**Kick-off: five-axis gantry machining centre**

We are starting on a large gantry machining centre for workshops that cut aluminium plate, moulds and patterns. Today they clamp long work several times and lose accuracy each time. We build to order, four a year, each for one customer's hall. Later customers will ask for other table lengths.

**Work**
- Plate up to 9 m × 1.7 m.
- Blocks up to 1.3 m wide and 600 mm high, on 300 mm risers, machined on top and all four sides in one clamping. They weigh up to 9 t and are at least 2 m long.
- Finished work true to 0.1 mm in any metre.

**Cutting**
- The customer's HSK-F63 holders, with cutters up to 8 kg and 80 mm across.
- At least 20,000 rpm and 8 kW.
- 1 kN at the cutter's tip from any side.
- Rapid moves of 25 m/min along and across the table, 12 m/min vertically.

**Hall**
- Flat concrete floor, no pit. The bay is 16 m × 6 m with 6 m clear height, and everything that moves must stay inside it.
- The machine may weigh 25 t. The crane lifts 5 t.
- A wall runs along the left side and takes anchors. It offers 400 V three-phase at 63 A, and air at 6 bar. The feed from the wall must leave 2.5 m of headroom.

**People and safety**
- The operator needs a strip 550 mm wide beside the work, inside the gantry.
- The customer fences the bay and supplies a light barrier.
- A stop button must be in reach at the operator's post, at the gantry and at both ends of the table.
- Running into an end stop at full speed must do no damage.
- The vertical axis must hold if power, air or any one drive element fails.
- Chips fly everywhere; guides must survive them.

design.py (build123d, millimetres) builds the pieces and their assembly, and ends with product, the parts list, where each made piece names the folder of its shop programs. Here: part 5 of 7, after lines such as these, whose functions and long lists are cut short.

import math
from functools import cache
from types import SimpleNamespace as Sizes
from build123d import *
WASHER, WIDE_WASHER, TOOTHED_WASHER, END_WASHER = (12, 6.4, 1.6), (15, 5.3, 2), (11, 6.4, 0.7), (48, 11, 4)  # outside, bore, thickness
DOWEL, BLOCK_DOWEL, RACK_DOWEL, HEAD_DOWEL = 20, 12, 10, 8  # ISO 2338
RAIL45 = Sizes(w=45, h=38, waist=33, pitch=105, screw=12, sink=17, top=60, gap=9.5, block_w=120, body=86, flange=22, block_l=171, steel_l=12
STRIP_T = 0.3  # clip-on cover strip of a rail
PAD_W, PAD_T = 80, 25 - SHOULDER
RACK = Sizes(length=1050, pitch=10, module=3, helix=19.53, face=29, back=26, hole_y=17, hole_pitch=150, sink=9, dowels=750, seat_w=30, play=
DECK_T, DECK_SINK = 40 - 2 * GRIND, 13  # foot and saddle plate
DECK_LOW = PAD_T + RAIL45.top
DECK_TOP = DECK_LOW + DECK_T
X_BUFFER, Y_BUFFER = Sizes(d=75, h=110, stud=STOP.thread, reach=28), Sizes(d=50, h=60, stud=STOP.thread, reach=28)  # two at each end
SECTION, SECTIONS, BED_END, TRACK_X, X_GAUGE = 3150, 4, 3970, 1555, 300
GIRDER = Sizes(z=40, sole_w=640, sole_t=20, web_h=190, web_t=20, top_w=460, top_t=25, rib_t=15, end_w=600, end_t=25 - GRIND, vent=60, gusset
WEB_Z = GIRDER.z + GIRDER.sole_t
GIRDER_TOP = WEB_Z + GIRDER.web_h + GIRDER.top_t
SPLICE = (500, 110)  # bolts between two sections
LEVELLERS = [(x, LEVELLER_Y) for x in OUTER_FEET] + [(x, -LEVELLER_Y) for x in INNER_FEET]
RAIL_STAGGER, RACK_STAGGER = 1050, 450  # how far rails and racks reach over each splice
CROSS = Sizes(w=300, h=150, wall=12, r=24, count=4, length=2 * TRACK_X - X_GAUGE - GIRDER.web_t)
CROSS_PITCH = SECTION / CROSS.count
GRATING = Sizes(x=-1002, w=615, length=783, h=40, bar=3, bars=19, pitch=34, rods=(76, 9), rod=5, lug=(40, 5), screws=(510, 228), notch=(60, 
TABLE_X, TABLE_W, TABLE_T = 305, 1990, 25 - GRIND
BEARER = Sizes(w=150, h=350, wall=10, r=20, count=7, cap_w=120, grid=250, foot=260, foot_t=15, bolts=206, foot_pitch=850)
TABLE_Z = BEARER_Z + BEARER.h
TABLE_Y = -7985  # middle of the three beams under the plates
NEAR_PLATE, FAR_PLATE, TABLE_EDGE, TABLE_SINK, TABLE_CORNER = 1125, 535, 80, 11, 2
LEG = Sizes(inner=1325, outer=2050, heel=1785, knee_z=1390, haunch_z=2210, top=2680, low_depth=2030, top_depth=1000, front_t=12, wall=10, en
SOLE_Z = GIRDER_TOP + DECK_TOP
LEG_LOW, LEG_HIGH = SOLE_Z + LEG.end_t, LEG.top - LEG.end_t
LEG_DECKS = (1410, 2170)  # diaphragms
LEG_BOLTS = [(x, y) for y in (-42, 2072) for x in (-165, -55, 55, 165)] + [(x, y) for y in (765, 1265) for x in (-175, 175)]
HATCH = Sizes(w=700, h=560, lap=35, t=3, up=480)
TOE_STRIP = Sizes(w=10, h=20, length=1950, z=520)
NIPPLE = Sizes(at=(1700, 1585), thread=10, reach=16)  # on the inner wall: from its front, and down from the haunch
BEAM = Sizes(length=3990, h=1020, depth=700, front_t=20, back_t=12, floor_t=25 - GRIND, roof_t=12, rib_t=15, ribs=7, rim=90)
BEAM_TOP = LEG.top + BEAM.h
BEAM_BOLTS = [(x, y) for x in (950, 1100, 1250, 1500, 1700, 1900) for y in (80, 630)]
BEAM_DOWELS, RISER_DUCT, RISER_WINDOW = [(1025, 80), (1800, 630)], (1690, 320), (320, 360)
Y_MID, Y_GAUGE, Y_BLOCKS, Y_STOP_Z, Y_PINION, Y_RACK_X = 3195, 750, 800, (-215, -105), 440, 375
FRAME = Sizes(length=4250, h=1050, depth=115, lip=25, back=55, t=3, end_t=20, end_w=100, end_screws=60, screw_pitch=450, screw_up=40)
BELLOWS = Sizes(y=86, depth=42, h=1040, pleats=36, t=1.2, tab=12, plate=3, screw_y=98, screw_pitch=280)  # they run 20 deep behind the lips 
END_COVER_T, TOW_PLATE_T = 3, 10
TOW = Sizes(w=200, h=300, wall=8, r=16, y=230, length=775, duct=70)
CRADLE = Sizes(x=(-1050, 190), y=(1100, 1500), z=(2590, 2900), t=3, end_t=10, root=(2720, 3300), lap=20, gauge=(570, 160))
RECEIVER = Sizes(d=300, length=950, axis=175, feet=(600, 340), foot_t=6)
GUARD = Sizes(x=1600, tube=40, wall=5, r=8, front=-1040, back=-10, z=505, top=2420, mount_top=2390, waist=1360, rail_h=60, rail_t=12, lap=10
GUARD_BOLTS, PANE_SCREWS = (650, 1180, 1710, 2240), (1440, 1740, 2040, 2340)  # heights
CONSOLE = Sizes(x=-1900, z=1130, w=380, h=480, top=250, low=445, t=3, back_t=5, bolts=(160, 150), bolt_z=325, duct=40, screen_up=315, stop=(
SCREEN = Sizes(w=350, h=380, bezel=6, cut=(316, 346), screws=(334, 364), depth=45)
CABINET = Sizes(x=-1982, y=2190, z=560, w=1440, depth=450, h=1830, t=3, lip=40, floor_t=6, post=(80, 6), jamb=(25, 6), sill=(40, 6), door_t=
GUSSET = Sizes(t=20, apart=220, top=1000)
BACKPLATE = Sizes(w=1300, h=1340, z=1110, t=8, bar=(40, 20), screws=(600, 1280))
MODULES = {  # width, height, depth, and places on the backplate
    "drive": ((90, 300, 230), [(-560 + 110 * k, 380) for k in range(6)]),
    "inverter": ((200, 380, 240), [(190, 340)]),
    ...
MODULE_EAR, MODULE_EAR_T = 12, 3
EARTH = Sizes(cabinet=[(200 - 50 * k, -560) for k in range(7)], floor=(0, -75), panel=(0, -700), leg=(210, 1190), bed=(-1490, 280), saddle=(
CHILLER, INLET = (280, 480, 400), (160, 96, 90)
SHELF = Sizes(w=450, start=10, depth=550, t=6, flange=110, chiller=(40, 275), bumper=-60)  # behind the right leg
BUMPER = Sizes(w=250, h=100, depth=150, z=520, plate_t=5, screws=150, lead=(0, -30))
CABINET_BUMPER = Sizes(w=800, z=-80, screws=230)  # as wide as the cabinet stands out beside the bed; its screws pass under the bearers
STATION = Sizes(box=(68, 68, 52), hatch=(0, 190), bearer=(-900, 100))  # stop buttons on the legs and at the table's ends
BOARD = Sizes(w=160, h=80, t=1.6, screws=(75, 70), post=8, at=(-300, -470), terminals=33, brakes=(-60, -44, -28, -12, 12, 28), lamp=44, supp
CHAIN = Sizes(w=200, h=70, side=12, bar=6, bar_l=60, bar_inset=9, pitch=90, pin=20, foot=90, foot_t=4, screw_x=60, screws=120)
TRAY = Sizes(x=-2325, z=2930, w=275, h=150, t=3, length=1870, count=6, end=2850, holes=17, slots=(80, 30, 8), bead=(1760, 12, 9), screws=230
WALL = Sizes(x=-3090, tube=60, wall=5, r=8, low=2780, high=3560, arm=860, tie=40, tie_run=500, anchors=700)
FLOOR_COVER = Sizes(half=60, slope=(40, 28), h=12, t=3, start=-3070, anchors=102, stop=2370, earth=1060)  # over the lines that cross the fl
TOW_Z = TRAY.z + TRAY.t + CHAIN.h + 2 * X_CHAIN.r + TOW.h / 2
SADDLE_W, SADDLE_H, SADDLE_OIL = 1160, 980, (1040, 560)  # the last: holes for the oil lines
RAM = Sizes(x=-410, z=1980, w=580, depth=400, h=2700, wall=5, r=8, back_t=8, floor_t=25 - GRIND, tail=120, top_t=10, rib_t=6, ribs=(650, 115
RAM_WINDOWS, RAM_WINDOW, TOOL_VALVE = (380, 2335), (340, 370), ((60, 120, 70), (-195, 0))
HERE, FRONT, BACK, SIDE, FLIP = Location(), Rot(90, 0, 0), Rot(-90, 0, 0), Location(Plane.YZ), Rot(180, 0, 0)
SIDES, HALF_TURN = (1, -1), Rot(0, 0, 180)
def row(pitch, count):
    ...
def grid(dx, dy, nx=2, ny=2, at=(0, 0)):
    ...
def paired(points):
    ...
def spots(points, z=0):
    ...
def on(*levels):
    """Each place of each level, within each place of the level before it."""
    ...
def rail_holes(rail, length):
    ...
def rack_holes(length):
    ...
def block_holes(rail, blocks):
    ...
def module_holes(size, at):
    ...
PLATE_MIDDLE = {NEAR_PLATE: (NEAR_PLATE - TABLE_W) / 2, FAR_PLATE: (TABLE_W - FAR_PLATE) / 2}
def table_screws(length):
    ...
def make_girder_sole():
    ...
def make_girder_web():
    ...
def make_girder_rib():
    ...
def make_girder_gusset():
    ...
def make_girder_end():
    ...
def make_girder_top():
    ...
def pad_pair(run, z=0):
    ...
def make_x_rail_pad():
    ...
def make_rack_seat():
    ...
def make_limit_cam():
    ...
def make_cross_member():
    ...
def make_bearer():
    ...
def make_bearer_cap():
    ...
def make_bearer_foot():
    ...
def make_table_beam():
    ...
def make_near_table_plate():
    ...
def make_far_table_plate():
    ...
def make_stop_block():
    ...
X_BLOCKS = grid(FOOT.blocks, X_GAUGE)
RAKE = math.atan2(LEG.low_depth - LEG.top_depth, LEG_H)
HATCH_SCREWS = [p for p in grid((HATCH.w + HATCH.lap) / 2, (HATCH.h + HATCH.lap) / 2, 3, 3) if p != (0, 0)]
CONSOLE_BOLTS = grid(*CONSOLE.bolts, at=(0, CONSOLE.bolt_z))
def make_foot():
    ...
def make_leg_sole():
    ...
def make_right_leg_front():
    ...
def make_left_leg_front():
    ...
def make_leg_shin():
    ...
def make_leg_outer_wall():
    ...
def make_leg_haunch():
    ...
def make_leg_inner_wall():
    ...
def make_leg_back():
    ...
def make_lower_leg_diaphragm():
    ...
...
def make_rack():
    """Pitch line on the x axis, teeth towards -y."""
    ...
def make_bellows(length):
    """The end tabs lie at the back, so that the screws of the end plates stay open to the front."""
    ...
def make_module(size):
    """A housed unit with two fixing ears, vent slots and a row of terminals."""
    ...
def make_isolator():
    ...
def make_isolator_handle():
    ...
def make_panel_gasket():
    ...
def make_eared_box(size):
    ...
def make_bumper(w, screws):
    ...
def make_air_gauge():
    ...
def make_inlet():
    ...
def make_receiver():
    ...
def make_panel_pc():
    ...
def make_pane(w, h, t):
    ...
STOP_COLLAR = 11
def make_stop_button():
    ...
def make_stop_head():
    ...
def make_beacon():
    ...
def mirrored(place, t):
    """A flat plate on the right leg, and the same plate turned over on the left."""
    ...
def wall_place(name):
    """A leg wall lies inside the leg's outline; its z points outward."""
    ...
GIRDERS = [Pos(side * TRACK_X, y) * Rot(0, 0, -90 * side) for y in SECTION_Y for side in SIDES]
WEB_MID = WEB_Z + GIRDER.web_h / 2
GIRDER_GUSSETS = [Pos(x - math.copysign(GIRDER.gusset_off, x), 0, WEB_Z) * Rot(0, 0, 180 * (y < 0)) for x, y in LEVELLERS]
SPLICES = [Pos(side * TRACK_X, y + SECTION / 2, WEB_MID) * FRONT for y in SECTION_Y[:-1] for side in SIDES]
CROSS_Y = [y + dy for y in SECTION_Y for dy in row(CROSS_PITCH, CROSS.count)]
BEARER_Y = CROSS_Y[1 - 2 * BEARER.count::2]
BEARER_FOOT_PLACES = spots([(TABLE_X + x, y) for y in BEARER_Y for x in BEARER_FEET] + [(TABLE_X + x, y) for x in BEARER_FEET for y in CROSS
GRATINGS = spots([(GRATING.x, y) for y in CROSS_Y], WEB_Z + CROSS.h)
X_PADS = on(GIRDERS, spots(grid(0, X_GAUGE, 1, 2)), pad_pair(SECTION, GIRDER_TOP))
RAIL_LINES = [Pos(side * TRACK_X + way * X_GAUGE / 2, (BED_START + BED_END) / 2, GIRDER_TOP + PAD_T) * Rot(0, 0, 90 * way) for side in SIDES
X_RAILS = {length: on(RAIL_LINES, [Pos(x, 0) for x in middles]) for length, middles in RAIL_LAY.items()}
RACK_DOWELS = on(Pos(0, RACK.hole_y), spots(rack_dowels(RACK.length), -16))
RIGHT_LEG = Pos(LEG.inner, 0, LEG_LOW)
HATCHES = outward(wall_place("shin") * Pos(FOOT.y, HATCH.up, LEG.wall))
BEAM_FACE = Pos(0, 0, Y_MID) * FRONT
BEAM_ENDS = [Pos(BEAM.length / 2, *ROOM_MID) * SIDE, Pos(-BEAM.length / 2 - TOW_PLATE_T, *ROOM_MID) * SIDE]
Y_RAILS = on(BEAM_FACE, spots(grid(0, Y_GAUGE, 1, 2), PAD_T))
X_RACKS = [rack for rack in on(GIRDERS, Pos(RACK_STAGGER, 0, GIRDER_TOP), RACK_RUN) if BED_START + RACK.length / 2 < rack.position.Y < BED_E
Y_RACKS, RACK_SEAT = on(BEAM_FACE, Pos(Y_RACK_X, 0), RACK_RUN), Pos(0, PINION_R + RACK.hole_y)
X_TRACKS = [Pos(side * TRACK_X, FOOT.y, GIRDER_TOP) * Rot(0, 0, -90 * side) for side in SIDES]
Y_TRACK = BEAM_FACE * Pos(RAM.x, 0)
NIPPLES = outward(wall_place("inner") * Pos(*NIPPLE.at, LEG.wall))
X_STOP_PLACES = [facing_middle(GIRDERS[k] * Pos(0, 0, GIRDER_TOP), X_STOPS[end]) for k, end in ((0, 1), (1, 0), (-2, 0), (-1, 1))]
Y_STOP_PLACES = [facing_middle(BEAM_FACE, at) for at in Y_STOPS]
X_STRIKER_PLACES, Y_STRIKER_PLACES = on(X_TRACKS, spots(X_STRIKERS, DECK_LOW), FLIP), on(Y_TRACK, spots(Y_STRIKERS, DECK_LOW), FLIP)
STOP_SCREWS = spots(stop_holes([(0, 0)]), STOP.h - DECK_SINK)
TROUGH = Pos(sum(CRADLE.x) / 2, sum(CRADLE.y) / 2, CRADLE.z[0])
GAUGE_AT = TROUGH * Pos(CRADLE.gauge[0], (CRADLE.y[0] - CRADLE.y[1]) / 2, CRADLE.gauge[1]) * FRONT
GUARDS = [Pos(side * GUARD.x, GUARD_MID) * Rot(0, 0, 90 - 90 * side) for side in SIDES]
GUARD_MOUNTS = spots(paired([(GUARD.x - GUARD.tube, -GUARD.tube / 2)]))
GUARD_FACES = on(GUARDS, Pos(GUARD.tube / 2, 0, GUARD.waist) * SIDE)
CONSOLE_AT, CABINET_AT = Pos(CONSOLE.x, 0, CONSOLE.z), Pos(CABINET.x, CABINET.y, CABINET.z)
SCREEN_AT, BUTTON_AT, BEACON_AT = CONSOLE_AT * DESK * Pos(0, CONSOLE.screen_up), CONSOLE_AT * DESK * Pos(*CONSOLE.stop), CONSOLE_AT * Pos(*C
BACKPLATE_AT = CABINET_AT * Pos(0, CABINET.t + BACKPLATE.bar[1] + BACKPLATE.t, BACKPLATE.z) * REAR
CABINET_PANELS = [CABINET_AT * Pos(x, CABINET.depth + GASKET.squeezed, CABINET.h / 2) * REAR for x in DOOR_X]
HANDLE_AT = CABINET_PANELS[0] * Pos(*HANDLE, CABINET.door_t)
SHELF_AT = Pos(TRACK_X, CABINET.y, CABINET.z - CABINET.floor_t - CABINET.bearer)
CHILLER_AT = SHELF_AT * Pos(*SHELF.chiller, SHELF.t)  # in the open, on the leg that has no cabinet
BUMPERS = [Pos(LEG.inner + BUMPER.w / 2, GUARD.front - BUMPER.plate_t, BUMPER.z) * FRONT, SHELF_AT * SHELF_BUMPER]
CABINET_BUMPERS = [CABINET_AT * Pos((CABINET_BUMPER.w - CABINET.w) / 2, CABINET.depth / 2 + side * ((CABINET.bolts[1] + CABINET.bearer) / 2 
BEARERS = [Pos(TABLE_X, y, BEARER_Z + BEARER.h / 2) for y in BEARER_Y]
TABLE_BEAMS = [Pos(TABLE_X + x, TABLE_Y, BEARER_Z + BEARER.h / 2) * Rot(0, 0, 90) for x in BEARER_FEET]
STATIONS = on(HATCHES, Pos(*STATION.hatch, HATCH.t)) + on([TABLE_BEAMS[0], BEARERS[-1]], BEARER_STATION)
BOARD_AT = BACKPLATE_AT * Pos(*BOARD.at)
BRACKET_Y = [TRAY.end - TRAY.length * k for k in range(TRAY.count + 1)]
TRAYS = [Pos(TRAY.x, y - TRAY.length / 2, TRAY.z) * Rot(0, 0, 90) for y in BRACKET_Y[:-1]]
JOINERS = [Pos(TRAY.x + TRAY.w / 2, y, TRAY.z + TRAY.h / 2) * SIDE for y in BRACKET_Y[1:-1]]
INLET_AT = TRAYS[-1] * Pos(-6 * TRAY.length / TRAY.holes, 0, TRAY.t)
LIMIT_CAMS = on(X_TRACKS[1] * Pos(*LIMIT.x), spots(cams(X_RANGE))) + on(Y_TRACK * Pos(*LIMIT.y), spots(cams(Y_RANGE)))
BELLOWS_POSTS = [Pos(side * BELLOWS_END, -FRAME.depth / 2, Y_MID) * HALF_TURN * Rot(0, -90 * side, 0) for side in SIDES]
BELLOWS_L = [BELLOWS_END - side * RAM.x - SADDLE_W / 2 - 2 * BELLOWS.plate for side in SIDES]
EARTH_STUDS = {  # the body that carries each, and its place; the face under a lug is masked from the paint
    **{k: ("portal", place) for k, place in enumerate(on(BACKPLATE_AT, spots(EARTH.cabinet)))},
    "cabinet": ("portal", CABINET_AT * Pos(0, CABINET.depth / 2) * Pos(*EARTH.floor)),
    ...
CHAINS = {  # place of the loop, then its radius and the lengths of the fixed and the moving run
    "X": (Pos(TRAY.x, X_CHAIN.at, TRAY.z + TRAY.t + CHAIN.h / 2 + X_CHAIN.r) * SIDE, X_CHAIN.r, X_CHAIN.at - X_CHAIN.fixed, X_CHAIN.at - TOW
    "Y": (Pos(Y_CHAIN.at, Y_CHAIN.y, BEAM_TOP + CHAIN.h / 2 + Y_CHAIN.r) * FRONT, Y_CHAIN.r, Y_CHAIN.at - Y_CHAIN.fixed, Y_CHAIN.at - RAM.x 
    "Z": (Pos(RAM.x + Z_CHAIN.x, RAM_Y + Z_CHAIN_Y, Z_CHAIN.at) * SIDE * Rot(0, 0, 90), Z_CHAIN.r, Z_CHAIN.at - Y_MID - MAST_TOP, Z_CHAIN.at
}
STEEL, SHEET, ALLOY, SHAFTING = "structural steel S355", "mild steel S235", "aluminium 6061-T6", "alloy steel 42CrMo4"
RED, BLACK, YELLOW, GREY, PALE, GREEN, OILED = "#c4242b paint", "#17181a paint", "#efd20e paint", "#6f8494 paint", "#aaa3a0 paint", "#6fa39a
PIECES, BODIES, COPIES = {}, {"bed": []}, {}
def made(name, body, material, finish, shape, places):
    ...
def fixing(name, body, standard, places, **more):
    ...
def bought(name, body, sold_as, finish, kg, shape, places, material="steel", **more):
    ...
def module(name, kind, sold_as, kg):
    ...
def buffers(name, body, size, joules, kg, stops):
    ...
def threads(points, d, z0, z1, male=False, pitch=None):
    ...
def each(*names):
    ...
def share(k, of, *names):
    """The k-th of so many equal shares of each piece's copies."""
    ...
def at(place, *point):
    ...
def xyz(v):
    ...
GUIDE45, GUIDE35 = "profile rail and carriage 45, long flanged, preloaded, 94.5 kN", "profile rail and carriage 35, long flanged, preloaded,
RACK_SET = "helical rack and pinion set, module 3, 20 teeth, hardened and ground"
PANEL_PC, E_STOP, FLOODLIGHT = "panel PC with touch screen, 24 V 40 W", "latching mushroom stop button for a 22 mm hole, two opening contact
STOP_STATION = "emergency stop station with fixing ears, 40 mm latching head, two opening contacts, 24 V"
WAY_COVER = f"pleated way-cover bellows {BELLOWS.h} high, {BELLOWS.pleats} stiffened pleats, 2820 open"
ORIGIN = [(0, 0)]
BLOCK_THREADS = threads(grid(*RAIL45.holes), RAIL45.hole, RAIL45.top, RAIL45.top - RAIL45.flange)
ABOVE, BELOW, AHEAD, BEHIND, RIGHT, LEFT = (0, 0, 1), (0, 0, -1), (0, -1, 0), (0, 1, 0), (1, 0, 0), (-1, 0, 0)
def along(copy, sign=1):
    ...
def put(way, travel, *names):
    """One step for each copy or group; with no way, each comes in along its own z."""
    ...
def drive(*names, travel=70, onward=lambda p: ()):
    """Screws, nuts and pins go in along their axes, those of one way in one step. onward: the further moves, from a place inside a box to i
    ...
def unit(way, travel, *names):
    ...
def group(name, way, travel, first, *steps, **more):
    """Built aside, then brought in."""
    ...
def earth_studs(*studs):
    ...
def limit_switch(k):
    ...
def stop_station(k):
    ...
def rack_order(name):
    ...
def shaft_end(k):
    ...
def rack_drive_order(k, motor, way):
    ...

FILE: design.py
def portal_order():
    steps = unit(BEHIND, 4200, "X block") + put(ABOVE, 100, *each("Stop block")[:4]) + drive("X stop screw", "X buffer")
    for k, (out, inward) in enumerate(((RIGHT, LEFT), (LEFT, RIGHT))):
        own = lambda *names: share(k, 2, *names)
        steps += group(f"foot {k + 1}", ABOVE, 200, own("Foot"), put(BELOW, 50, *each("Stop block")[4 + 2 * k:6 + 2 * k]), drive(*own("X striker screw", "Chip brush"), f"Rack brush-{k + 1}"), limit_switch(0) * k) + drive(*own("X block screw"))
        steps += rack_drive_order(k, own("X servo", "X servo rotor"), ABOVE)
        carrier = put(BEHIND, 800, *own("Cabinet gusset")) + (put(ABOVE, 600, "Cabinet bearer") + put(None, 50, "Cabinet bumper plate") + put(RIGHT, 50, "Toe strip") if k else put(ABOVE, 600, "Chiller shelf"))
        steps += group(f"leg {k + 1}", ABOVE, 600, own("Leg sole"), put(ABOVE, 100, ("Right leg front", "Left leg front")[k]), put(inward, 600, *own("Leg inner wall", "Leg haunch")),
                       put(out, 800, *own("Lower leg diaphragm", "Upper leg diaphragm", "Leg back", "Leg shin", "Leg outer wall")), put(ABOVE, 100, *own("Leg cap")), carrier)
    steps += drive("Leg screw", onward=lambda p: [(0, 0, 330), (math.copysign(900, p.X), 0, 0)] * (0 < p.Y < LEG.low_depth))
    steps += drive(*earth_studs("leg"), onward=lambda p: [(0, 600, 0), (-900, 0, 0)]) + put(None, 50, "Leg hatch") + drive("Hatch screw", "Oil nipple") + stop_station(0) + stop_station(1)
    steps += group("beam", ABOVE, 500, ["Beam floor"], put(ABOVE, 100, "Beam diaphragm"), put(AHEAD, 100, "Beam front", "Y rail pad", "Y rack seat", "Limit cam-3", "Limit cam-4"), put(BEHIND, 100, "Beam back", "Cradle end"), put(ABOVE, 800, "Beam roof", "Cradle trough"))
    steps += drive("Beam dowel", "Beam bolt", travel=300, onward=lambda p: [(0, math.copysign(200, ROOM_MID[0] - p.Y), 0), (math.copysign(1200, p.X), 0, 0)]) + put(ABOVE, 500, "Air receiver") + drive("Receiver screw", "Receiver nut", "Air gauge", "Panel nut-4")
    steps += put(AHEAD, 100, "Y rail") + rack_order("Y rack") + drive("Y rail screw", "Y rack screw", "Y rack dowel") + unit(LEFT, 2300, "Y block") + put(AHEAD, 100, *each("Stop block")[8:12]) + drive("Y stop screw", "Y buffer")
    steps += put(AHEAD, 200, "Bellows channel") + drive("Channel screw")
    return steps + put(RIGHT, 50, "Beam end cover") + group("tow arm", LEFT, 100, ["Tow plate"], put(LEFT, 50, "Tow arm")) + drive("End cover screw", "Tow plate screw")


def slide_order():
    screw = group("Z screw", BEHIND, 200, ["Ball screw", "Ball nut"], put(BELOW, 900, "Nut block"), put(ABOVE, 1100, "Buffer seat"), drive("Ball nut screw"),
                  put(ABOVE, 250, "Z buffer-1", "Bearing block-1"), put(BELOW, 150, "Z buffer-2", "Bearing block-2"),
                  *[unit(ABOVE, 200, *share(k, 2, "Thrust bearing inner", "Thrust bearing outer")) for k in range(2)], unit(BELOW, 60, "Tail bearing inner", "Tail bearing outer"),
                  put(None, 150, "Lock nut", "Bearing cap"), drive("Bearing cap screw"), put(ABOVE, 60, "Screw pulley"), shaft_end(4), shaft_end(5))
    motor = group("Z motor", BELOW, 70, ["Z servo", "Z servo rotor"], put(ABOVE, 60, "Motor pulley"), shaft_end(6), path=[[0, 0, -108], [0, -500, 0]])
    back = group("ram back", BEHIND, 450, ["Ram back"], put(AHEAD, 100, "Thrust web"))
    ram = group("ram", BELOW, 3000, ["Ram tube"], put(BEHIND, 450, "Ram rib", "Plug plate", "Motor deck"), back, put(BEHIND, 450, "Z rail pad", "Bearing pad", "Z limit cam"), put(BELOW, 50, "Ram floor"), put(ABOVE, 50, "Ram top"),
                put(AHEAD, 500, "Cover cheek", "Chain cheek", "Cover batten"), put(RIGHT, 300, "Chain box back", "Chain box front"), put(BEHIND, 100, "Z rail"), drive("Z rail screw", "Block dowel"),
                motor, drive("Z servo screw", onward=lambda p: [(math.copysign(50, p.X - RAM.x), 0, 0), (0, -500, 0)]), drive("Z servo washer", "Z servo nut", travel=250), drive("Belt sensor", *share(3, 4, "Sensor screw"), travel=90, onward=lambda p: [(0, -40, 0), (0, 0, 160)]),
                screw, drive("Bearing block screw", travel=140), [{"put": ["Z belt-1"], "in_place": "threaded"}], put(BEHIND, 200, "Belt guard"), drive("Belt guard screw"))
    saddle = group("saddle", AHEAD, 900, ["Saddle plate"], put(AHEAD, 200, "Cylinder shelf", "Saddle riser", "Cover frame"), put(ABOVE, 300, "Mast stay", "Mast hood"), put(AHEAD, 50, "Mast end"),
                   put(BEHIND, 50, *each("Stop block")[12:]), drive("Y striker screw", "Rack brush-3"), limit_switch(1), limit_switch(2), unit(AHEAD, 100, "Z block"), drive("Z block screw"), ram, drive("Nut block screw"),
                   *[unit(ABOVE, 2800, *share(k, 2, "Balance cylinder", "Balance rod")) for k in range(2)], drive("Cylinder screw", travel=120, onward=lambda p: [(0, 400, 0)]), drive("Rod nut"))
    return saddle + drive("Y block screw") + rack_drive_order(2, ["Y servo", "Y servo rotor"], AHEAD) + put(AHEAD, 500, "Lubricator", "Air regulator") + drive("Saddle unit screw", *earth_studs("saddle"))


def head_order():
    reducer = lambda k: share(k, 2, "Reducer housing", "Reducer output", "Wave generator")
    brake = lambda k, way: unit(way, 50, *share(k, 2, "Brake spring", "Brake armature")) + drive(*share(k, 2, "Spring screw"))
    rotor = lambda k, way: put(way, 50, *share(k, 2, "Brake shim", "Rotor hub")) + drive(*share(k, 2, "Hub screw")) + put(way, 50, f"Torque rotor-{k + 1}") + brake(k, way)
    stator = lambda k, way: put(way, 150, *share(k, 2, "Brake magnet", "Torque stator")) + drive(*share(k, 2, "Brake screw"))
    set_screws = lambda k, way: drive(*share(k, 2, "Ring screw"), travel=15, onward=lambda p: [tuple(50 * c for c in way)])
    encoder = lambda k, way: put(way, 50, *share(k, 2, "Encoder ring", "Encoder reader")) + set_screws(k, way) + drive(*share(k, 2, "Reader screw"))
    c_unit = group("C unit", ABOVE, 100, ["C housing"], stator(0, BELOW), group("C reducer", BELOW, 150, reducer(0), rotor(0, ABOVE)), drive(*share(0, 2, "Reducer screw")), put(BELOW, 50, "C seal"),
                   group("C sleeve", BELOW, 200, ["C sleeve"], put(ABOVE, 50, "Cable liner")), unit(ABOVE, 50, "Liner bearing inner", "Liner bearing outer"), drive("Sleeve screw"), encoder(0, ABOVE),
                   put(BELOW, 50, "Fork bridge"), drive("Bridge screw", *earth_studs("fork"), travel=120), put(BELOW, 100, "Cable clamp", "Duct lid"), drive(*each("Lid screw")[:2]))
    carrier = group("carrier", LEFT, 100, ["Spindle carrier"], unit(BELOW, 300, "Spindle housing", "Spindle shaft", "Spindle collet", "Drawbar"), drive("Spindle screw"), put(None, 120, "Carrier crown", "Carrier chin", "Carrier lid"),
                    drive("Shell washer", "Shell screw", *each("Lid screw")[2:], travel=110))
    head = group("head", BELOW, 250, ["Drive cheek"], unit(LEFT, 100, *reducer(1)), drive(*share(1, 2, "Reducer screw")), put(LEFT, 50, "Drive flange"), drive("Drive flange screw"), rotor(1, RIGHT),
                 carrier, put(LEFT, 50, "Trunnion"), drive("Tie screw", travel=170), group("idler cheek", LEFT, 100, ["Idler housing"], put(RIGHT, 80, "A seal", "Idler cheek")),
                 unit(LEFT, 60, "Idler bearing inner", "Idler bearing outer"), put(LEFT, 60, "Circlip"), drive("Cap dowel", "Cheek dowel"), c_unit, drive("Cheek screw", "Idler screw"),
                 encoder(1, LEFT), group("motor cap", RIGHT, 100, ["Cheek cap"], stator(1, LEFT)), put(LEFT, 100, "Idler cap"), drive("Cap washer", "Cap screw"))
    head += drive("Head washer", "Head screw", travel=330, onward=lambda p: [(0, -700, 0)])
    inward = lambda p: [(math.copysign(80, RAM.x - p.X), 0, 0)] * (abs(p.X - RAM.x) > RAM_WINDOW[0] / 2) + [(0, -700, 0)]
    return head + drive(*earth_studs("ram", "head"), "Tool valve", "Valve screw", "Head plug", "Head coupling", "Plug screw", travel=100, onward=inward) + put(BELOW, 60, "Tool holder")


def fitting_order():
    steps = group("cabinet", BEHIND, 600, ["Cabinet floor"], put(ABOVE, 50, "Cabinet shell"), put(BEHIND, 500, "Backplate bar", "Cabinet post", "Cabinet sill"), put(ABOVE, 1900, "Cabinet jamb", "Backplate"), drive("Backplate screw"), put(ABOVE, 50, "Cabinet roof"))
    steps += drive("Cabinet screw") + [{"put": ["Servo drive-6"], "path": [[0, 40, 0], [150, 0, 0], [0, 500, 0]]}]
    steps += put(BEHIND, 500, *each("Servo drive")[:5], "Spindle inverter", "Braking resistor", "Controller", "Safety relay", "Power supply", "Mains filter", "Isolator", "Branch breakers") + put(ABOVE, 600, "Chiller")
    steps += drive("Cabinet fan", onward=lambda p: [(0, 500, 0)]) + drive(*each("Air filter")[:2], *each("Fan screw")[:8])
    past_post = lambda p: [(math.copysign(CABINET.post[0], p.X - CABINET.x), 0, 0)] * (abs(p.X - CABINET.x) < CABINET.post[0]) + [(0, 500, 0)]
    steps += drive(*earth_studs(*range(len(EARTH.cabinet)), "cabinet"), travel=300, onward=past_post)
    steps += [{"put": [copy], "in_place": "opened"} for copy in COPIES if "grommet" in copy]  # each is folded and springs open in its hole
    steps += drive("Module screw", travel=300, onward=lambda p: [(70, 0, 0)] * (abs(p.X - CABINET.x) < CABINET.post[0]) + [(0, 300, 0)])
    steps += drive("Chiller screw", "Board post") + put(BEHIND, 50, "Brake board") + drive("Board screw")
    for k, (stud, panel, more) in enumerate((("switch panel", "Switch panel", ["Isolator handle", "Panel nut-3"]), ("panel", "Cabinet panel", []))):
        outlet = [f"Air filter-{k + 3}", *share(k + 2, 4, "Fan screw"), *share(k, 2, "Filter nut")]
        steps += group(stud, BEHIND, 50, [panel], put(AHEAD, 50, f"Panel gasket-{k + 1}"), drive(*outlet, *earth_studs(stud), f"Earth nut-{k + 1}", *more))
    steps += drive("Panel screw")
    steps += group("console", AHEAD, 100, ["Console back"], put(AHEAD, 500, "Console side", "Console shell")) + drive("Console screw")
    steps += unit(along("Stop button-1"), 60, "Stop button", "Stop button head") + put(ABOVE, 50, "Beacon") + drive("Panel nut-1", "Panel nut-2", travel=36) + unit(along("Panel PC-1"), 80, "Panel PC", "Touch screen") + drive("Screen screw")
    for k, out in enumerate((RIGHT, LEFT)):
        own = lambda *names: share(k, 2, *names)
        steps += group(f"guard {k + 1}", AHEAD, 600, own("Guard foot"), put(ABOVE, 50, *own("Guard post", "Guard mount", "Guard top rail")), put(AHEAD, 50, "Bumper plate") * (not k),
                       put(out, 100, *own("Guard rail", "Guard panel", "Guard window")), drive(*own("Window washer", "Window screw", "Rail plug", "Mount plug")))
        steps += put(out, 2000, f"Bellows end plate-{k + 3}") + drive(*share(k + 2, 4, "Bellows screw"), travel=25) + put(out, 2000, ("Right bellows", "Left bellows")[k])
        steps += group(f"bellows post {k + 1}", out, 50, own("Bellows post"), drive(f"Bellows end plate-{k + 1}", *share(k, 4, "Bellows screw")))
    steps += drive("Guard screw", "Post screw", "Trip bumper") + drive(*each("Bumper screw")[:4], travel=25) + drive("Cabinet bumper") + drive(*each("Bumper screw")[4:], travel=25)
    for k in range(len(BRACKET_Y)):
        steps += group(f"wall bracket {k + 1}", LEFT, 100, [f"Wall post-{k + 1}"], put(RIGHT, 100, f"Wall arm-{k + 1}"), put(AHEAD, 100, f"Wall tie-{k + 1}"))
    steps += put(ABOVE, 30, "Tray") + put(RIGHT, 20, "Tray joiner") + drive("Tray screw", "Joiner screw", "Joiner washer", "Joiner nut", *earth_studs("tray"), "Earth nut-3", travel=25) + put(ABOVE, 200, "Supply inlet") + drive("Inlet screw", "Inlet nut")
    for copy in each("X chain bracket", "Chain bracket"):
        steps += put(xyz(Plane(COPIES[copy].location).x_dir), 120, copy)
    steps += drive("Chain screw", "Tray chain screw", "Mast chain screw", "Box chain screw", "Chain nut", travel=25) + [{"put": each(f"{axis} chain run", f"{axis} chain loop"), "in_place": "opened"} for axis in CHAINS]
    steps += group("left cover", LEFT, 400, ["Left saddle cover"], unit(AHEAD, 50, "Work lamp", "Lamp glass"), drive("Lamp screw")) + put(AHEAD, 600, "Right saddle cover") + drive("Saddle cover screw", travel=25)
    steps += [{"put": ["Mast cover-1"], "path": [[0, -100, 0], [400, 0, 0]]}] + drive("Mast cover screw", travel=25)
    return steps + put(AHEAD, 600, "Lower ram cover", "Middle ram cover", "Upper ram cover") + drive("Ram cover screw") + put(ABOVE, 50, "Stop cable cover", "Earth cable cover")


if __name__ == "__main__":
    assembly = Compound(children=[
        *made("Girder sole", "bed", STEEL, GREY, make_girder_sole(), on(GIRDERS, Pos(0, 0, GIRDER.z))),  # Girder sole
        *made("Girder web", "bed", STEEL, GREY, make_girder_web(), on(GIRDERS, spots(grid(0, X_GAUGE, 1, 2, (0, GIRDER.web_t / 2)), WEB_MID), FRONT)),  # Girder web
        *made("Girder rib", "bed", STEEL, GREY, make_girder_rib(), on(GIRDERS, spots(grid(CROSS_PITCH, 0, CROSS.count, 1, (-GIRDER.rib_t / 2, 0)), WEB_MID), SIDE)),  # Girder rib
        *made("Girder gusset", "bed", STEEL, GREY, make_girder_gusset(), on(GIRDERS, GIRDER_GUSSETS, Pos(-GIRDER.rib_t / 2, (X_GAUGE + GIRDER.web_t) / 2) * SIDE)),  # Girder gusset
        *made("Girder end", "bed", STEEL, GREY, make_girder_end(), on(GIRDERS, [HERE, HALF_TURN], Pos(-SECTION / 2, 0, WEB_MID) * SIDE)),  # Girder end
        *made("Girder top", "bed", STEEL, GREY, make_girder_top(), on(GIRDERS, Pos(0, 0, GIRDER_TOP - GIRDER.top_t))),  # Girder top
        *made("X rail pad", "bed", STEEL, GREY, make_x_rail_pad(), X_PADS),  # X rail pad
        *made("Limit cam", "bed, portal", STEEL, GREY, make_limit_cam(), LIMIT_CAMS),  # Limit cam
        *made("Rack seat", "bed", STEEL, GREY, make_rack_seat(), on(GIRDERS, Pos(0, 0, GIRDER_TOP) * RACK_SEAT)),  # Rack seat
        *made("Cross member", "bed", STEEL, GREY, make_cross_member(), [Pos(0, y, WEB_Z + CROSS.h / 2) for y in CROSS_Y]),  # Cross member
        *bought("Grating", "bed", "galvanised steel grating 615 x 783, bars 40 x 3, mesh 34 x 76, with four fixing lugs", "zinc steel", 16.2, make_grating(), [place for k, place in enumerate(GRATINGS) if 0 < k % CROSS.count < CROSS.count - 1]),  # Grating
        *bought("Near end grating", "bed", "galvanised steel grating 615 x 783, bars 40 x 3, mesh 34 x 76, with four fixing lugs, near left corner cut out 60 x 50", "zinc steel", 16.1, make_grating(-1), GRATINGS[::CROSS.count]),  # Near end grating
        *bought("Far end grating", "bed", "galvanised steel grating 615 x 783, bars 40 x 3, mesh 34 x 76, with four fixing lugs, far left corner cut out 60 x 50", "zinc steel", 16.1, make_grating(1), GRATINGS[CROSS.count - 1::CROSS.count]),  # Far end grating
        *fixing("Grating screw", "bed", "ISO4762 M8x16", on(GRATINGS, spots(grid(*GRATING.screws), GRATING.lug[1]))),  # Grating screw
        *bought("Leveller", "bed", "steel machine levelling foot M24 x 84, base 120 x 16, 60 kN", "zinc steel", 1.8, make_leveller(), on(GIRDERS, spots(LEVELLERS)), threads=threads(ORIGIN, 24, 16, 100, True)),  # Leveller
        *fixing("Leveller nut", "bed", "ISO4032 M24", on(GIRDERS, spots(LEVELLERS, WEB_Z))),  # Leveller nut
        *fixing("Jack nut", "bed", "ISO4032 M24", on(GIRDERS, spots(LEVELLERS, GIRDER.z), FLIP)),  # Jack nut
        *fixing("Splice bolt", "bed", "ISO4017 M20x70", on(SPLICES, spots(grid(*SPLICE), GIRDER.end_t))),  # Splice bolt
        *fixing("Splice nut", "bed", "ISO4032 M20", on(SPLICES, FLIP, spots(grid(*SPLICE), GIRDER.end_t))),  # Splice nut
        *fixing("Splice dowel", "bed", "ISO2338 20x40", on(SPLICES, spots(grid(SPLICE[0], 0, 2, 1), -DOWEL))),  # Splice dowel
        *made("Bearer", "bed", STEEL, GREY, make_bearer(), BEARERS),  # Bearer
        *made("Bearer cap", "bed", STEEL, GREY, make_bearer_cap(), [Pos(TABLE_X, y, TABLE_Z) for y in BEARER_Y]),  # Bearer cap
        *made("Table beam", "bed", STEEL, GREY, make_table_beam(), TABLE_BEAMS),  # Table beam
        *made("Bearer foot", "bed", STEEL, GREY, make_bearer_foot(), BEARER_FOOT_PLACES),  # Bearer foot
        *fixing("Bearer screw", "bed", "ISO4762 M12x30", on(BEARER_FOOT_PLACES, spots(grid(BEARER.bolts, BEARER.bolts), BEARER.foot_t))),  # Bearer screw
        *made("Near table plate", "bed", ALLOY, "aluminium", make_near_table_plate(), Pos(TABLE_X, TABLE_Y + PLATE_MIDDLE[NEAR_PLATE], TABLE_Z)),  # Near table plate
        *made("Far table plate", "bed", ALLOY, "aluminium", make_far_table_plate(), Pos(TABLE_X, TABLE_Y + PLATE_MIDDLE[FAR_PLATE], TABLE_Z)),  # Far table plate
        *fixing("Table screw", "bed", "ISO4762 M10x25", [Pos(TABLE_X + x, TABLE_Y + middle + y, TABLE_Z + TABLE_T - TABLE_SINK) for length, middle in PLATE_MIDDLE.items() for x, y in table_screws(length)]),  # Table screw
        *bought("X rail", "bed", GUIDE45, "ground steel", 32.8, make_rail(RAIL45, SECTION, STRIP_T), X_RAILS[SECTION], "bearing steel"),  # X rail
        *bought("Short X rail", "bed", GUIDE45, "ground steel", 10.9, make_rail(RAIL45, RAIL_STAGGER, STRIP_T), X_RAILS[RAIL_STAGGER], "bearing steel"),  # Short X rail
        *bought("End X rail", "bed", GUIDE45, "ground steel", 21.9, make_rail(RAIL45, SECTION - RAIL_STAGGER, STRIP_T), X_RAILS[SECTION - RAIL_STAGGER], "bearing steel"),  # End X rail
        *fixing("X rail screw", "bed", "ISO4762 M12x35", on(RAIL_LINES, spots(rail_holes(RAIL45, SECTIONS * SECTION), RAIL45.h - RAIL45.sink))),  # X rail screw
        *bought("Rail cover strip", "bed", "clip-on cover strip for size 45 rails", "stainless steel", 1.6, make_rail_strip(), RAIL_LINES, "stainless spring steel 301"),  # Rail cover strip
        *bought("X rack", "bed", RACK_SET, "ground steel", 6, make_rack(), X_RACKS),  # X rack
        *fixing("X rack screw", "bed", "ISO4762 M8x35", on(X_RACKS, Pos(0, RACK.hole_y), spots(rack_holes(RACK.length), RACK.face - RACK.sink))),  # X rack screw
        *fixing("X rack dowel", "bed", "ISO2338 10x40", on(X_RACKS, RACK_DOWELS)),  # X rack dowel
        *bought("X block", "portal", GUIDE45, "ground steel", 3.7, make_rail_block(RAIL45), on(X_TRACKS, spots(X_BLOCKS, PAD_T)), "bearing steel", threads=BLOCK_THREADS),  # X block
        *made("Stop block", "bed, " * 4 + "portal, " * 8 + "saddle, saddle", STEEL, OILED, make_stop_block(), X_STOP_PLACES + X_STRIKER_PLACES + Y_STOP_PLACES + Y_STRIKER_PLACES),  # Stop block
        *fixing("X stop screw", "bed", "ISO4762 M12x65", on(X_STOP_PLACES, STOP_SCREWS)),  # X stop screw
        *buffers("X buffer", "bed", X_BUFFER, 830, 0.38, X_STOP_PLACES),  # X buffer
        *made("Foot", "portal", STEEL, RED, make_foot(), on(X_TRACKS, Pos(0, 0, DECK_LOW))),  # Foot
        *fixing("X striker screw", "portal", "ISO4762 M12x65", on(X_STRIKER_PLACES, STOP_SCREWS)),  # X striker screw
        *fixing("X block screw", "portal", "ISO4762 M12x45", on(X_TRACKS, spots(block_holes(RAIL45, X_BLOCKS), DECK_TOP - DECK_SINK))),  # X block screw
        *made("Leg sole", "portal", STEEL, RED, make_leg_sole(), spots(paired([(TRACK_X, 0)]), SOLE_Z)),  # Leg sole
        *fixing("Leg screw", "portal", "ISO4762 M20x55", on(spots(paired([(TRACK_X, 0)])), spots(LEG_BOLTS, LEG_LOW))),  # Leg screw
        *made("Right leg front", "portal", STEEL, RED, make_right_leg_front(), RIGHT_LEG * Pos(0, LEG.front_t) * FRONT),  # Right leg front
        *made("Left leg front", "portal", STEEL, RED, make_left_leg_front(), mirrored(RIGHT_LEG * Pos(0, LEG.front_t) * FRONT, LEG.front_t)[1]),  # Left leg front
        *made("Leg inner wall", "portal", STEEL, PALE, make_leg_inner_wall(), mirrored(wall_place("inner"), LEG.wall)),  # Leg inner wall
        *made("Leg haunch", "portal", STEEL, PALE, make_leg_haunch(), mirrored(wall_place("haunch"), LEG.wall)),  # Leg haunch
        *made("Leg shin", "portal", STEEL, RED, make_leg_shin(), mirrored(wall_place("shin"), LEG.wall)),  # Leg shin
        *made("Leg outer wall", "portal", STEEL, RED, make_leg_outer_wall(), mirrored(wall_place("outer"), LEG.wall)),  # Leg outer wall
        *made("Leg back", "portal", STEEL, RED, make_leg_back(), mirrored(RIGHT_LEG * Pos(0, LEG.low_depth - LEG.inset) * Rot(90 + math.degrees(RAKE), 0, 0) * Pos(0, 0, -LEG.wall), LEG.wall)),  # Leg back
        *made("Lower leg diaphragm", "portal", STEEL, RED, make_lower_leg_diaphragm(), mirrored(Pos(LEG.inner + LEG.wall, LEG.front_t, LEG_DECKS[0]), LEG.wall)),  # Lower leg diaphragm
        *made("Upper leg diaphragm", "portal", STEEL, RED, make_upper_leg_diaphragm(), mirrored(Pos(LEG.inner + LEG.wall, LEG.front_t, LEG_DECKS[1]), LEG.wall)),  # Upper leg diaphragm
        *made("Leg cap", "portal", STEEL, RED, make_leg_cap(), mirrored(Pos(LEG.inner, 0, LEG_HIGH), LEG.end_t)),  # Leg cap
        *made("Leg hatch", "portal", SHEET, RED, make_leg_hatch(), HATCHES),  # Leg hatch
        *fixing("Hatch screw", "portal", "ISO7380 M6x12", on(HATCHES, spots(HATCH_SCREWS, HATCH.t))),  # Hatch screw
        *bought("Stop station", "portal, bed", STOP_STATION, "yellow plastic", 0.16, make_eared_box(STATION.box), STATIONS, "PC"),  # Stop station
        *bought("Station head", "portal, bed", STOP_STATION, "red plastic", 0.014, make_stop_head(), on(STATIONS, Pos(0, 0, STATION.box[2] - STOP_COLLAR)), "PA6"),  # Station head
        *fixing("Station screw", "portal, bed", "ISO4762 M5x10", on(STATIONS, spots(module_holes(STATION.box, (0, 0)), MODULE_EAR_T))),  # Station screw
        *bought("Oil nipple", "portal", "bulkhead lubricating nipple M10 with a union for a 4 mm line", "zinc steel", 0.02, make_nipple(), NIPPLES, threads=threads(ORIGIN, NIPPLE.thread, 0, -NIPPLE.reach, True)),  # Oil nipple
        *made("Toe strip", "portal", SHEET, YELLOW, make_toe_strip(), Pos(-LEG.inner, TOE_STRIP.length / 2, TOE_STRIP.z) * SIDE),  # Toe strip
        *made("Beam floor", "portal", STEEL, PALE, make_beam_floor(), Pos(0, 0, LEG.top)),  # Beam floor
        *made("Beam front", "portal", STEEL, BLACK, make_beam_front(), BEAM_FACE * Pos(0, 0, -BEAM.front_t)),  # Beam front
        *made("Beam back", "portal", STEEL, BLACK, make_beam_back(), Pos(0, BEAM.depth, LEG.top) * FRONT),  # Beam back
        *made("Beam roof", "portal", STEEL, BLACK, make_beam_roof(), Pos(0, 0, BEAM_TOP - BEAM.roof_t)),  # Beam roof
        *made("Beam diaphragm", "portal", STEEL, BLACK, make_beam_diaphragm(), [Pos(x - BEAM.rib_t / 2, *ROOM_MID) * SIDE for x in row((BEAM.length - BEAM.rib_t) / (BEAM.ribs - 1), BEAM.ribs)]),  # Beam diaphragm
        *fixing("Beam bolt", "portal", "ISO4017 M24x45", spots(paired(BEAM_BOLTS), LEG.top + BEAM.floor_t)),  # Beam bolt
        *fixing("Beam dowel", "portal", "ISO2338 20x40", spots(paired(BEAM_DOWELS), LEG.top - DOWEL)),  # Beam dowel
        *made("Beam end cover", "portal", SHEET, BLACK, make_beam_end_cover(), BEAM_ENDS[0]),  # Beam end cover
        *fixing("End cover screw", "portal", "ISO4762 M10x16", on(BEAM_ENDS[0], spots(END_SCREWS, END_COVER_T))),  # End cover screw
        *made("Tow plate", "portal", STEEL, BLACK, make_tow_plate(), BEAM_ENDS[1]),  # Tow plate
        *fixing("Tow plate screw", "portal", "ISO4762 M10x25", on(BEAM_ENDS[1], spots(END_SCREWS), FLIP)),  # Tow plate screw
        *made("Tow arm", "portal", STEEL, BLACK, make_tow_arm(), Pos(TOW_X, TOW.y, TOW_Z)),  # Tow arm
        *made("Cradle end", "portal", STEEL, BLACK, make_cradle_end(), [Pos(x, BEAM.depth, CRADLE.z[0]) * SIDE for x in (CRADLE.x[0] - CRADLE.end_t, CRADLE.x[1])]),  # Cradle end
        *made("Cradle trough", "portal", SHEET, BLACK, make_cradle_trough(), TROUGH),  # Cradle trough
        *bought("Air receiver", "portal", "air receiver 60 l, 11 bar, with filter and safety valve", BLACK, 28, make_receiver(), TROUGH * Pos(0, 0, CRADLE.t)),  # Air receiver
        *fixing("Receiver screw", "portal", "ISO4762 M8x20", on(TROUGH, spots(grid(*RECEIVER.feet), CRADLE.t + RECEIVER.foot_t))),  # Receiver screw
        *fixing("Receiver nut", "portal", "ISO4032 M8", on(TROUGH, spots(grid(*RECEIVER.feet)), FLIP)),  # Receiver nut
        *bought("Air gauge", "portal", "panel pressure gauge 63, 0 to 10 bar, for a 22 mm hole", "chrome", 0.15, make_air_gauge(), GAUGE_AT, threads=threads(ORIGIN, 22, 0, -13, True, 1.5)),  # Air gauge
        *made("Y rail pad", "portal", STEEL, BLACK, make_y_rail_pad(), on(Y_RAILS, pad_pair(BEAM.length, -PAD_T), HALF_TURN)),  # Y rail pad
        *made("Y rack seat", "portal", STEEL, BLACK, make_y_rack_seat(), BEAM_FACE * Pos(Y_RACK_X, 0) * RACK_SEAT),  # Y rack seat
        *bought("Y rail", "portal", GUIDE45, "ground steel", 41.5, make_rail(RAIL45, BEAM.length), Y_RAILS, "bearing steel"),  # Y rail
        *fixing("Y rail screw", "portal", "ISO4762 M12x35", on(Y_RAILS, spots(rail_holes(RAIL45, BEAM.length), RAIL45.h - RAIL45.sink))),  # Y rail screw
        *bought("Y rack", "portal", RACK_SET, "ground steel", 6, make_rack(), Y_RACKS),  # Y rack
        *fixing("Y rack screw", "portal", "ISO4762 M8x35", on(Y_RACKS, Pos(0, RACK.hole_y), spots(rack_holes(RACK.length), RACK.face - RACK.sink))),  # Y rack screw
        *fixing("Y rack dowel", "portal", "ISO2338 10x40", on(Y_RACKS, RACK_DOWELS)),  # Y rack dowel
        *fixing("Y stop screw", "portal", "ISO4762 M12x65", on(Y_STOP_PLACES, STOP_SCREWS)),  # Y stop screw
        *buffers("Y buffer", "portal", Y_BUFFER, 205, 0.12, Y_STOP_PLACES),  # Y buffer
        *made("Bellows channel", "portal", SHEET, BLACK, make_bellows_channel(), on([Pos(side * CHANNEL_L / 2, 0, Y_MID) for side in SIDES], [HERE, Rot(0, 180, 0)], Pos(0, 0, -FRAME.h / 2))),  # Bellows channel
        *fixing("Channel screw", "portal", "ISO7380 M6x12", on(BEAM_FACE, spots(CHANNEL_SCREWS, FRAME.t))),  # Channel screw
        *made("Bellows post", "portal", SHEET, BLACK, make_bellows_post(), BELLOWS_POSTS),  # Bellows post
        *fixing("Post screw", "portal", "ISO7380 M6x12", on(BELLOWS_POSTS, POST_SCREWS)),  # Post screw
        *bought("Right bellows", "portal", WAY_COVER, "black", 6, make_bellows(BELLOWS_L[0]), Pos(RAM.x + SADDLE_W / 2 + BELLOWS.plate, -BELLOWS.y, Y_MID), "fabric"),  # Right bellows
        *bought("Left bellows", "portal", WAY_COVER, "black", 6, make_bellows(BELLOWS_L[1]), Pos(BELLOWS.plate - BELLOWS_END, -BELLOWS.y, Y_MID), "fabric"),  # Left bellows
        *made("Guard foot", "portal", SHEET, YELLOW, make_guard_foot(), [Pos(0, GUARD.front / 2 - GUARD_MID, GUARD.z) * guard for guard in GUARDS]),  # Guard foot

        *made("Guard post", "portal", SHEET, YELLOW, make_guard_post(), on(GUARDS, [Pos(0, y - GUARD_MID, GUARD.z) for y in GUARD_POSTS])),  # Guard post
        *made("Guard mount", "portal", SHEET, YELLOW, make_guard_mount(), on(GUARD_MOUNTS, Pos(0, 0, GUARD.z))),  # Guard mount
        *made("Guard top rail", "portal", SHEET, YELLOW, make_guard_top_rail(), on(GUARDS, Pos(0, 0, GUARD.top - GUARD.tube / 2) * FRONT)),  # Guard top rail
        *made("Guard rail", "portal", SHEET, YELLOW, make_guard_rail(), on(GUARDS, Pos((GUARD.tube - GUARD.rail_t) / 2, 0, GUARD.waist) * FRONT)),  # Guard rail
        *made("Guard panel", "portal", SHEET, YELLOW, make_guard_panel(), GUARD_FACES),  # Guard panel
        *made("Guard window", "portal", "PC", "clear", make_guard_window(), GUARD_FACES),  # Guard window
        *bought("Window washer", "portal", "thick wide washer DIN 7349 M5", "zinc steel", 0.0024, make_ring(*WIDE_WASHER), on(GUARD_FACES, spots(PANE_HOLES, GUARD.pane))),  # Window washer
        *fixing("Window screw", "portal", "ISO7380 M5x16", on(GUARD_FACES, spots(PANE_HOLES, GUARD.pane + WIDE_WASHER[2]))),  # Window screw
        *fixing("Guard screw", "portal", "ISO4762 M10x20", on(GUARD_MOUNTS, [Pos(0, GUARD.tube / 2 - GUARD.wall, z) * FRONT for z in GUARD_BOLTS])),  # Guard screw
        *bought("Rail plug", "portal", "square tube plug 40 x 5", "yellow plastic", 0.01, make_tube_plug(), on(GUARDS, Pos(0, 0, GUARD.top - GUARD.tube / 2), [FRONT, BACK], Pos(0, 0, GUARD_L / 2)), "LDPE"),  # Rail plug
        *bought("Mount plug", "portal", "square tube plug 40 x 5", "yellow plastic", 0.01, make_tube_plug(), on(GUARD_MOUNTS, Pos(0, 0, GUARD.mount_top)), "LDPE"),  # Mount plug
        *made("Bumper plate", "portal", SHEET, YELLOW, make_bumper_plate(), BUMPERS[0] * Pos(0, 0, -BUMPER.plate_t)),  # Bumper plate
        *bought("Trip bumper", "portal", "pressure-sensitive safety bumper 250 x 100 x 150 on an aluminium carrier, ISO 13856-3, 24 V", "black rubber", 0.7, make_bumper(BUMPER.w, BUMPER_SCREWS), BUMPERS, "aluminium", threads=threads(BUMPER_SCREWS, 6, 0, 14)),  # Trip bumper
        *fixing("Bumper screw", "portal", "ISO7380 M6x16", [p for bumper, t in zip(BUMPERS, (BUMPER.plate_t, SHELF.t)) for p in on(bumper, spots(BUMPER_SCREWS, -t), FLIP)] + on(CABINET_BUMPERS, spots(CABINET_BUMPER_SCREWS, -BUMPER.plate_t), FLIP)),  # Bumper screw
        *made("Cabinet bumper plate", "portal", SHEET, BLACK, make_cabinet_bumper_plate(), on(CABINET_BUMPERS, Pos(0, 0, -BUMPER.plate_t))),  # Cabinet bumper plate
        *bought("Cabinet bumper", "portal", "pressure-sensitive safety bumper 800 x 100 x 150 on an aluminium carrier, ISO 13856-3, 24 V", "black rubber", 2.2, make_bumper(CABINET_BUMPER.w, CABINET_BUMPER_SCREWS), CABINET_BUMPERS, "aluminium", threads=threads(CABINET_BUMPER_SCREWS, 6, 0, 14)),  # Cabinet bumper
        *made("Console back", "portal", SHEET, BLACK, make_console_back(), CONSOLE_AT * FRONT),  # Console back
        *made("Console shell", "portal", SHEET, "#3c4044 paint", make_console_shell(), CONSOLE_AT),  # Console shell
        *made("Console side", "portal", SHEET, "#3c4044 paint", make_console_side(), [CONSOLE_AT * Pos(x, 0) * SIDE for x in (-CONSOLE.w / 2, CONSOLE.w / 2 - CONSOLE.t)]),  # Console side
        *fixing("Console screw", "portal", "ISO4762 M8x16", on(CONSOLE_AT * FRONT, spots(CONSOLE_BOLTS, CONSOLE.back_t))),  # Console screw
        *bought("Panel PC", "portal", PANEL_PC, "black plastic", 5, make_panel_pc(), SCREEN_AT, "aluminium"),  # Panel PC
        *bought("Touch screen", "portal", PANEL_PC, "#5b9fe0 plastic", 0.5, make_pane(*SCREEN.cut, 2), SCREEN_AT * Pos(0, 0, SCREEN.bezel - 2), "PC"),  # Touch screen
        *fixing("Screen screw", "portal", "ISO7380 M3x10", on(SCREEN_AT, spots(grid(*SCREEN.screws), SCREEN.bezel))),  # Screen screw
        *bought("Stop button", "portal", E_STOP, "yellow plastic", 0.045, make_stop_button(), BUTTON_AT, "PA6", threads=threads(ORIGIN, 22, 0, -13, True, 1.5)),  # Stop button
        *bought("Stop button head", "portal", E_STOP, "red plastic", 0.014, make_stop_head(), BUTTON_AT, "PA6"),  # Stop button head
        *bought("Beacon", "portal", "dome signal beacon 120, LED, 24 V 3 W", "white plastic", 0.3, make_beacon(), BEACON_AT, "PC", threads=threads(ORIGIN, 22, 0, -13, True, 1.5)),  # Beacon
        *bought("Panel nut", "portal", "panel ring nut M22 x 1.5", "grey plastic", 0.004, make_ring(29, 22, 6), on([BUTTON_AT, BEACON_AT], Pos(0, 0, -CONSOLE.t) * FLIP) + [HANDLE_AT * Pos(0, 0, -CABINET.door_t) * FLIP, GAUGE_AT * Pos(0, 0, -CRADLE.t) * FLIP], "PA6", threads=threads(ORIGIN, 22, 0, 6, pitch=1.5)),  # Panel nut
        *made("Cabinet gusset", "portal", STEEL, BLACK, make_cabinet_gusset(), [Pos(x + side * TRACK_X - GUSSET.t / 2, CABINET.y, LEG_LOW) * SIDE for side in SIDES for x in row(GUSSET.apart, 2)]),  # Cabinet gusset
        *made("Chiller shelf", "portal", SHEET, BLACK, make_chiller_shelf(), SHELF_AT),  # Chiller shelf
        *made("Cabinet bearer", "portal", STEEL, BLACK, make_cabinet_bearer(), on(CABINET_AT, spots(grid(0, CABINET.bolts[1], 1, 2, (0, CABINET.depth / 2)), -CABINET.floor_t - CABINET.bearer / 2))),  # Cabinet bearer
        *made("Cabinet floor", "portal", SHEET, BLACK, make_cabinet_floor(), CABINET_AT * Pos(0, CABINET.depth / 2, -CABINET.floor_t)),  # Cabinet floor
        *fixing("Cabinet screw", "portal", "ISO4762 M8x16", on(CABINET_AT, spots(grid(CABINET.bolts[0] / 2, CABINET.bolts[1], 3, 2, (0, CABINET.depth / 2))))),  # Cabinet screw
        *made("Cabinet shell", "portal", SHEET, BLACK, make_cabinet_shell(), CABINET_AT),  # Cabinet shell
        *made("Cabinet roof", "portal", SHEET, BLACK, make_cabinet_roof(), CABINET_AT * Pos(0, CABINET.depth / 2, CABINET.h)),  # Cabinet roof
        *made("Cabinet post", "portal", SHEET, BLACK, make_cabinet_post(), CABINET_AT * Pos(0, CABINET.depth, CABINET.h / 2) * FRONT * Rot(0, 0, 90)),  # Cabinet post
        *made("Cabinet jamb", "portal", SHEET, BLACK, make_cabinet_jamb(), [CABINET_AT * Pos(x, CABINET.depth - CABINET.t, CABINET.h / 2) * FRONT * Rot(0, 0, 90) for x in JAMB_X]),  # Cabinet jamb
        *made("Cabinet sill", "portal", SHEET, BLACK, make_cabinet_sill(), on(CABINET_AT * Pos(0, CABINET.depth, CABINET.h / 2) * FRONT, spots(grid(SILL_L + CABINET.post[0], CABINET.h - CABINET.sill[0])))),  # Cabinet sill
        *made("Switch panel", "portal", SHEET, BLACK, make_switch_panel(), CABINET_PANELS[0]),  # Switch panel
        *made("Cabinet panel", "portal", SHEET, BLACK, make_cabinet_panel(), CABINET_PANELS[1]),  # Cabinet panel
        *bought("Panel gasket", "portal", "self-adhesive closed-cell EPDM foam gasket 28 x 3", "black rubber", 0.06, make_panel_gasket(), CABINET_PANELS, "foam"),  # Panel gasket
        *fixing("Panel screw", "portal", "ISO7380 M6x16", on(CABINET_PANELS, spots(DOOR_HOLES, CABINET.door_t))),  # Panel screw
        *made("Backplate bar", "portal", SHEET, BLACK, make_backplate_bar(), on(BACKPLATE_AT, spots(grid(0, BACKPLATE.screws[1], 1, 2), -BACKPLATE.t - BACKPLATE.bar[1]))),  # Backplate bar
        *made("Backplate", "portal", "aluminium 5052-H32", "aluminium", make_backplate(), BACKPLATE_AT * Pos(0, 0, -BACKPLATE.t)),  # Backplate
        *fixing("Backplate screw", "portal", "ISO4762 M8x20", on(BACKPLATE_AT, spots(grid(*BACKPLATE.screws, 3, 2)))),  # Backplate screw
        *module("Servo drive", "drive", "servo drive 400 V, 12 A, 30 A peak, with safe torque off and built-in braking resistor", 5),  # Servo drive
        *module("Spindle inverter", "inverter", "spindle inverter 400 V, 11 kW, 25 A, with safe torque off", 12),  # Spindle inverter
        *module("Braking resistor", "resistor", "housed braking resistor 40 ohm", 3),  # Braking resistor
        *module("Controller", "controller", "five-axis CNC controller with input and output modules, 24 V", 3),  # Controller
        *module("Safety relay", "safety", "safety relay 24 V with eight two-channel inputs, and delayed contacts of 8 A", 0.4),  # Safety relay
        *module("Power supply", "supply", "enclosed power supply 400 V to 24 V, 40 A", 1.8),  # Power supply
        *module("Mains filter", "filter", "three-phase mains filter 63 A", 4),  # Mains filter
        *bought("Isolator", "portal", "three-pole isolator switch with circuit breaker 63 A and extension shaft", "grey plastic", 1.7, make_isolator(), BACKPLATE_AT * Pos(*ISOLATOR_AT)),  # Isolator
        *bought("Isolator handle", "portal", "lockable door-coupling handle for an 8 mm shaft", "red plastic", 0.09, make_isolator_handle(), HANDLE_AT, "PA6", threads=threads(ORIGIN, 22, 0, -13, True, 1.5)),  # Isolator handle
        *module("Branch breakers", "breakers", "housed row of circuit breakers: 400 V 2 x 32 A and 2 x 6 A, 24 V 3 x 8 A", 1.6),  # Branch breakers
        *bought("Chiller", "portal", "housed spindle chiller 1.5 kW with pump, tank and air filter", "light grey paint", 35, make_module(CHILLER), CHILLER_AT),  # Chiller
        *fixing("Module screw", "portal", "ISO4762 M5x10", on(BACKPLATE_AT, spots([p for size, places in MODULES.values() for place in places for p in module_holes(size, place)], MODULE_EAR_T))),  # Module screw
        *fixing("Chiller screw", "portal", "ISO4762 M5x8", on(CHILLER_AT, spots(module_holes(CHILLER, (0, 0)), MODULE_EAR_T))),  # Chiller screw
        *bought("Board post", "portal", "hexagon standoff M3 x 8, male and female", "brass", 0.002, make_board_post(), on(BOARD_AT, spots(BOARD_HOLES)), "brass", threads=threads(ORIGIN, 3, 0, -6, True) + threads(ORIGIN, 3, BOARD.post, 2)),  # Board post
        *made("Brake board", "portal", "FR4", "green", make_brake_board(), BOARD_AT * Pos(0, 0, BOARD.post)),  # Brake board
        *fixing("Board screw", "portal", "ISO4762 M3x6", on(BOARD_AT, spots(BOARD_HOLES, BOARD.post + BOARD.t))),  # Board screw
        *made("Stop cable cover", "bed", SHEET, YELLOW, make_stop_cable_cover(), Pos(FLOOR_COVER.start + FLOOR_COVER.stop / 2, at(STATIONS[2], 20, 0, 0).Y)),  # Stop cable cover
        *made("Earth cable cover", "bed", SHEET, YELLOW, make_earth_cable_cover(), Pos(FLOOR_COVER.start + FLOOR_COVER.earth / 2, at(EARTH_STUDS["bed"][1], EARTH.barrel[0], 0, 0).Y)),  # Earth cable cover
        *made("Wall post", "bed", SHEET, BLACK, make_wall_post(), [Pos(WALL.x + WALL.tube / 2, y, (WALL.low + WALL.high) / 2) for y in BRACKET_Y]),  # Wall post
        *made("Wall arm", "bed", SHEET, BLACK, make_wall_arm(), [Pos(ARM_X, y, TRAY.z - WALL.tube / 2) for y in BRACKET_Y]),  # Wall arm
        *made("Wall tie", "bed", SHEET, BLACK, make_wall_tie(), [Pos(WALL.x + WALL.tube + WALL.tie_run / 2, y, TRAY.z + WALL.tie_run / 2) * FRONT * Rot(0, 0, -45) for y in BRACKET_Y]),  # Wall tie
        *made("Tray", "bed", SHEET, BLACK, make_tray(), TRAYS),  # Tray
        *fixing("Tray screw", "bed", "ISO7380 M5x10", on(TRAYS, spots(TRAY_SCREWS, TRAY.t))),  # Tray screw
        *made("Tray joiner", "bed", "galvanised steel DX51D", "zinc steel", make_tray_joiner(), JOINERS),  # Tray joiner
        *fixing("Joiner screw", "bed", "ISO7380 M6x12", on(JOINERS, spots(grid(*TRAY.joiner_screws), TRAY.joiner[2]))),  # Joiner screw
        *bought("Joiner washer", "bed", "toothed lock washer DIN 6798 A6.4", "zinc steel", 0.0004, make_ring(*TOOTHED_WASHER), on(JOINERS, spots(grid(*TRAY.joiner_screws), -TRAY.t), FLIP)),  # Joiner washer
        *fixing("Joiner nut", "bed", "ISO4032 M6", on(JOINERS, spots(grid(*TRAY.joiner_screws), -TRAY.t - TOOTHED_WASHER[2]), FLIP)),  # Joiner nut
        *bought("Supply inlet", "bed", "heavy-duty connector 400 V 63 A, 5 poles and 8 signal contacts, with air coupling", "grey paint", 1.2, make_inlet(), INLET_AT, "aluminium"),  # Supply inlet
        *fixing("Inlet screw", "bed", "ISO7380 M8x16", on(INLET_AT, spots(grid(0, CHAIN.screws, 1, 2), CHAIN.foot_t))),  # Inlet screw
        *fixing("Inlet nut", "bed", "ISO4032 M8", on(INLET_AT, spots(grid(0, CHAIN.screws, 1, 2), -TRAY.t), FLIP)),  # Inlet nut
        *made("Saddle plate", "saddle", STEEL, BLACK, make_saddle_plate(), Y_TRACK * Pos(0, 0, DECK_LOW)),  # Saddle plate
        *bought("Y block", "saddle", GUIDE45, "ground steel", 3.7, make_rail_block(RAIL45), on(Y_TRACK, spots(SADDLE_BLOCKS, PAD_T)), "bearing steel", threads=BLOCK_THREADS),  # Y block
        *fixing("Y block screw", "saddle", "ISO4762 M12x45", on(Y_TRACK, spots(block_holes(RAIL45, SADDLE_BLOCKS), DECK_TOP - DECK_SINK))),  # Y block screw
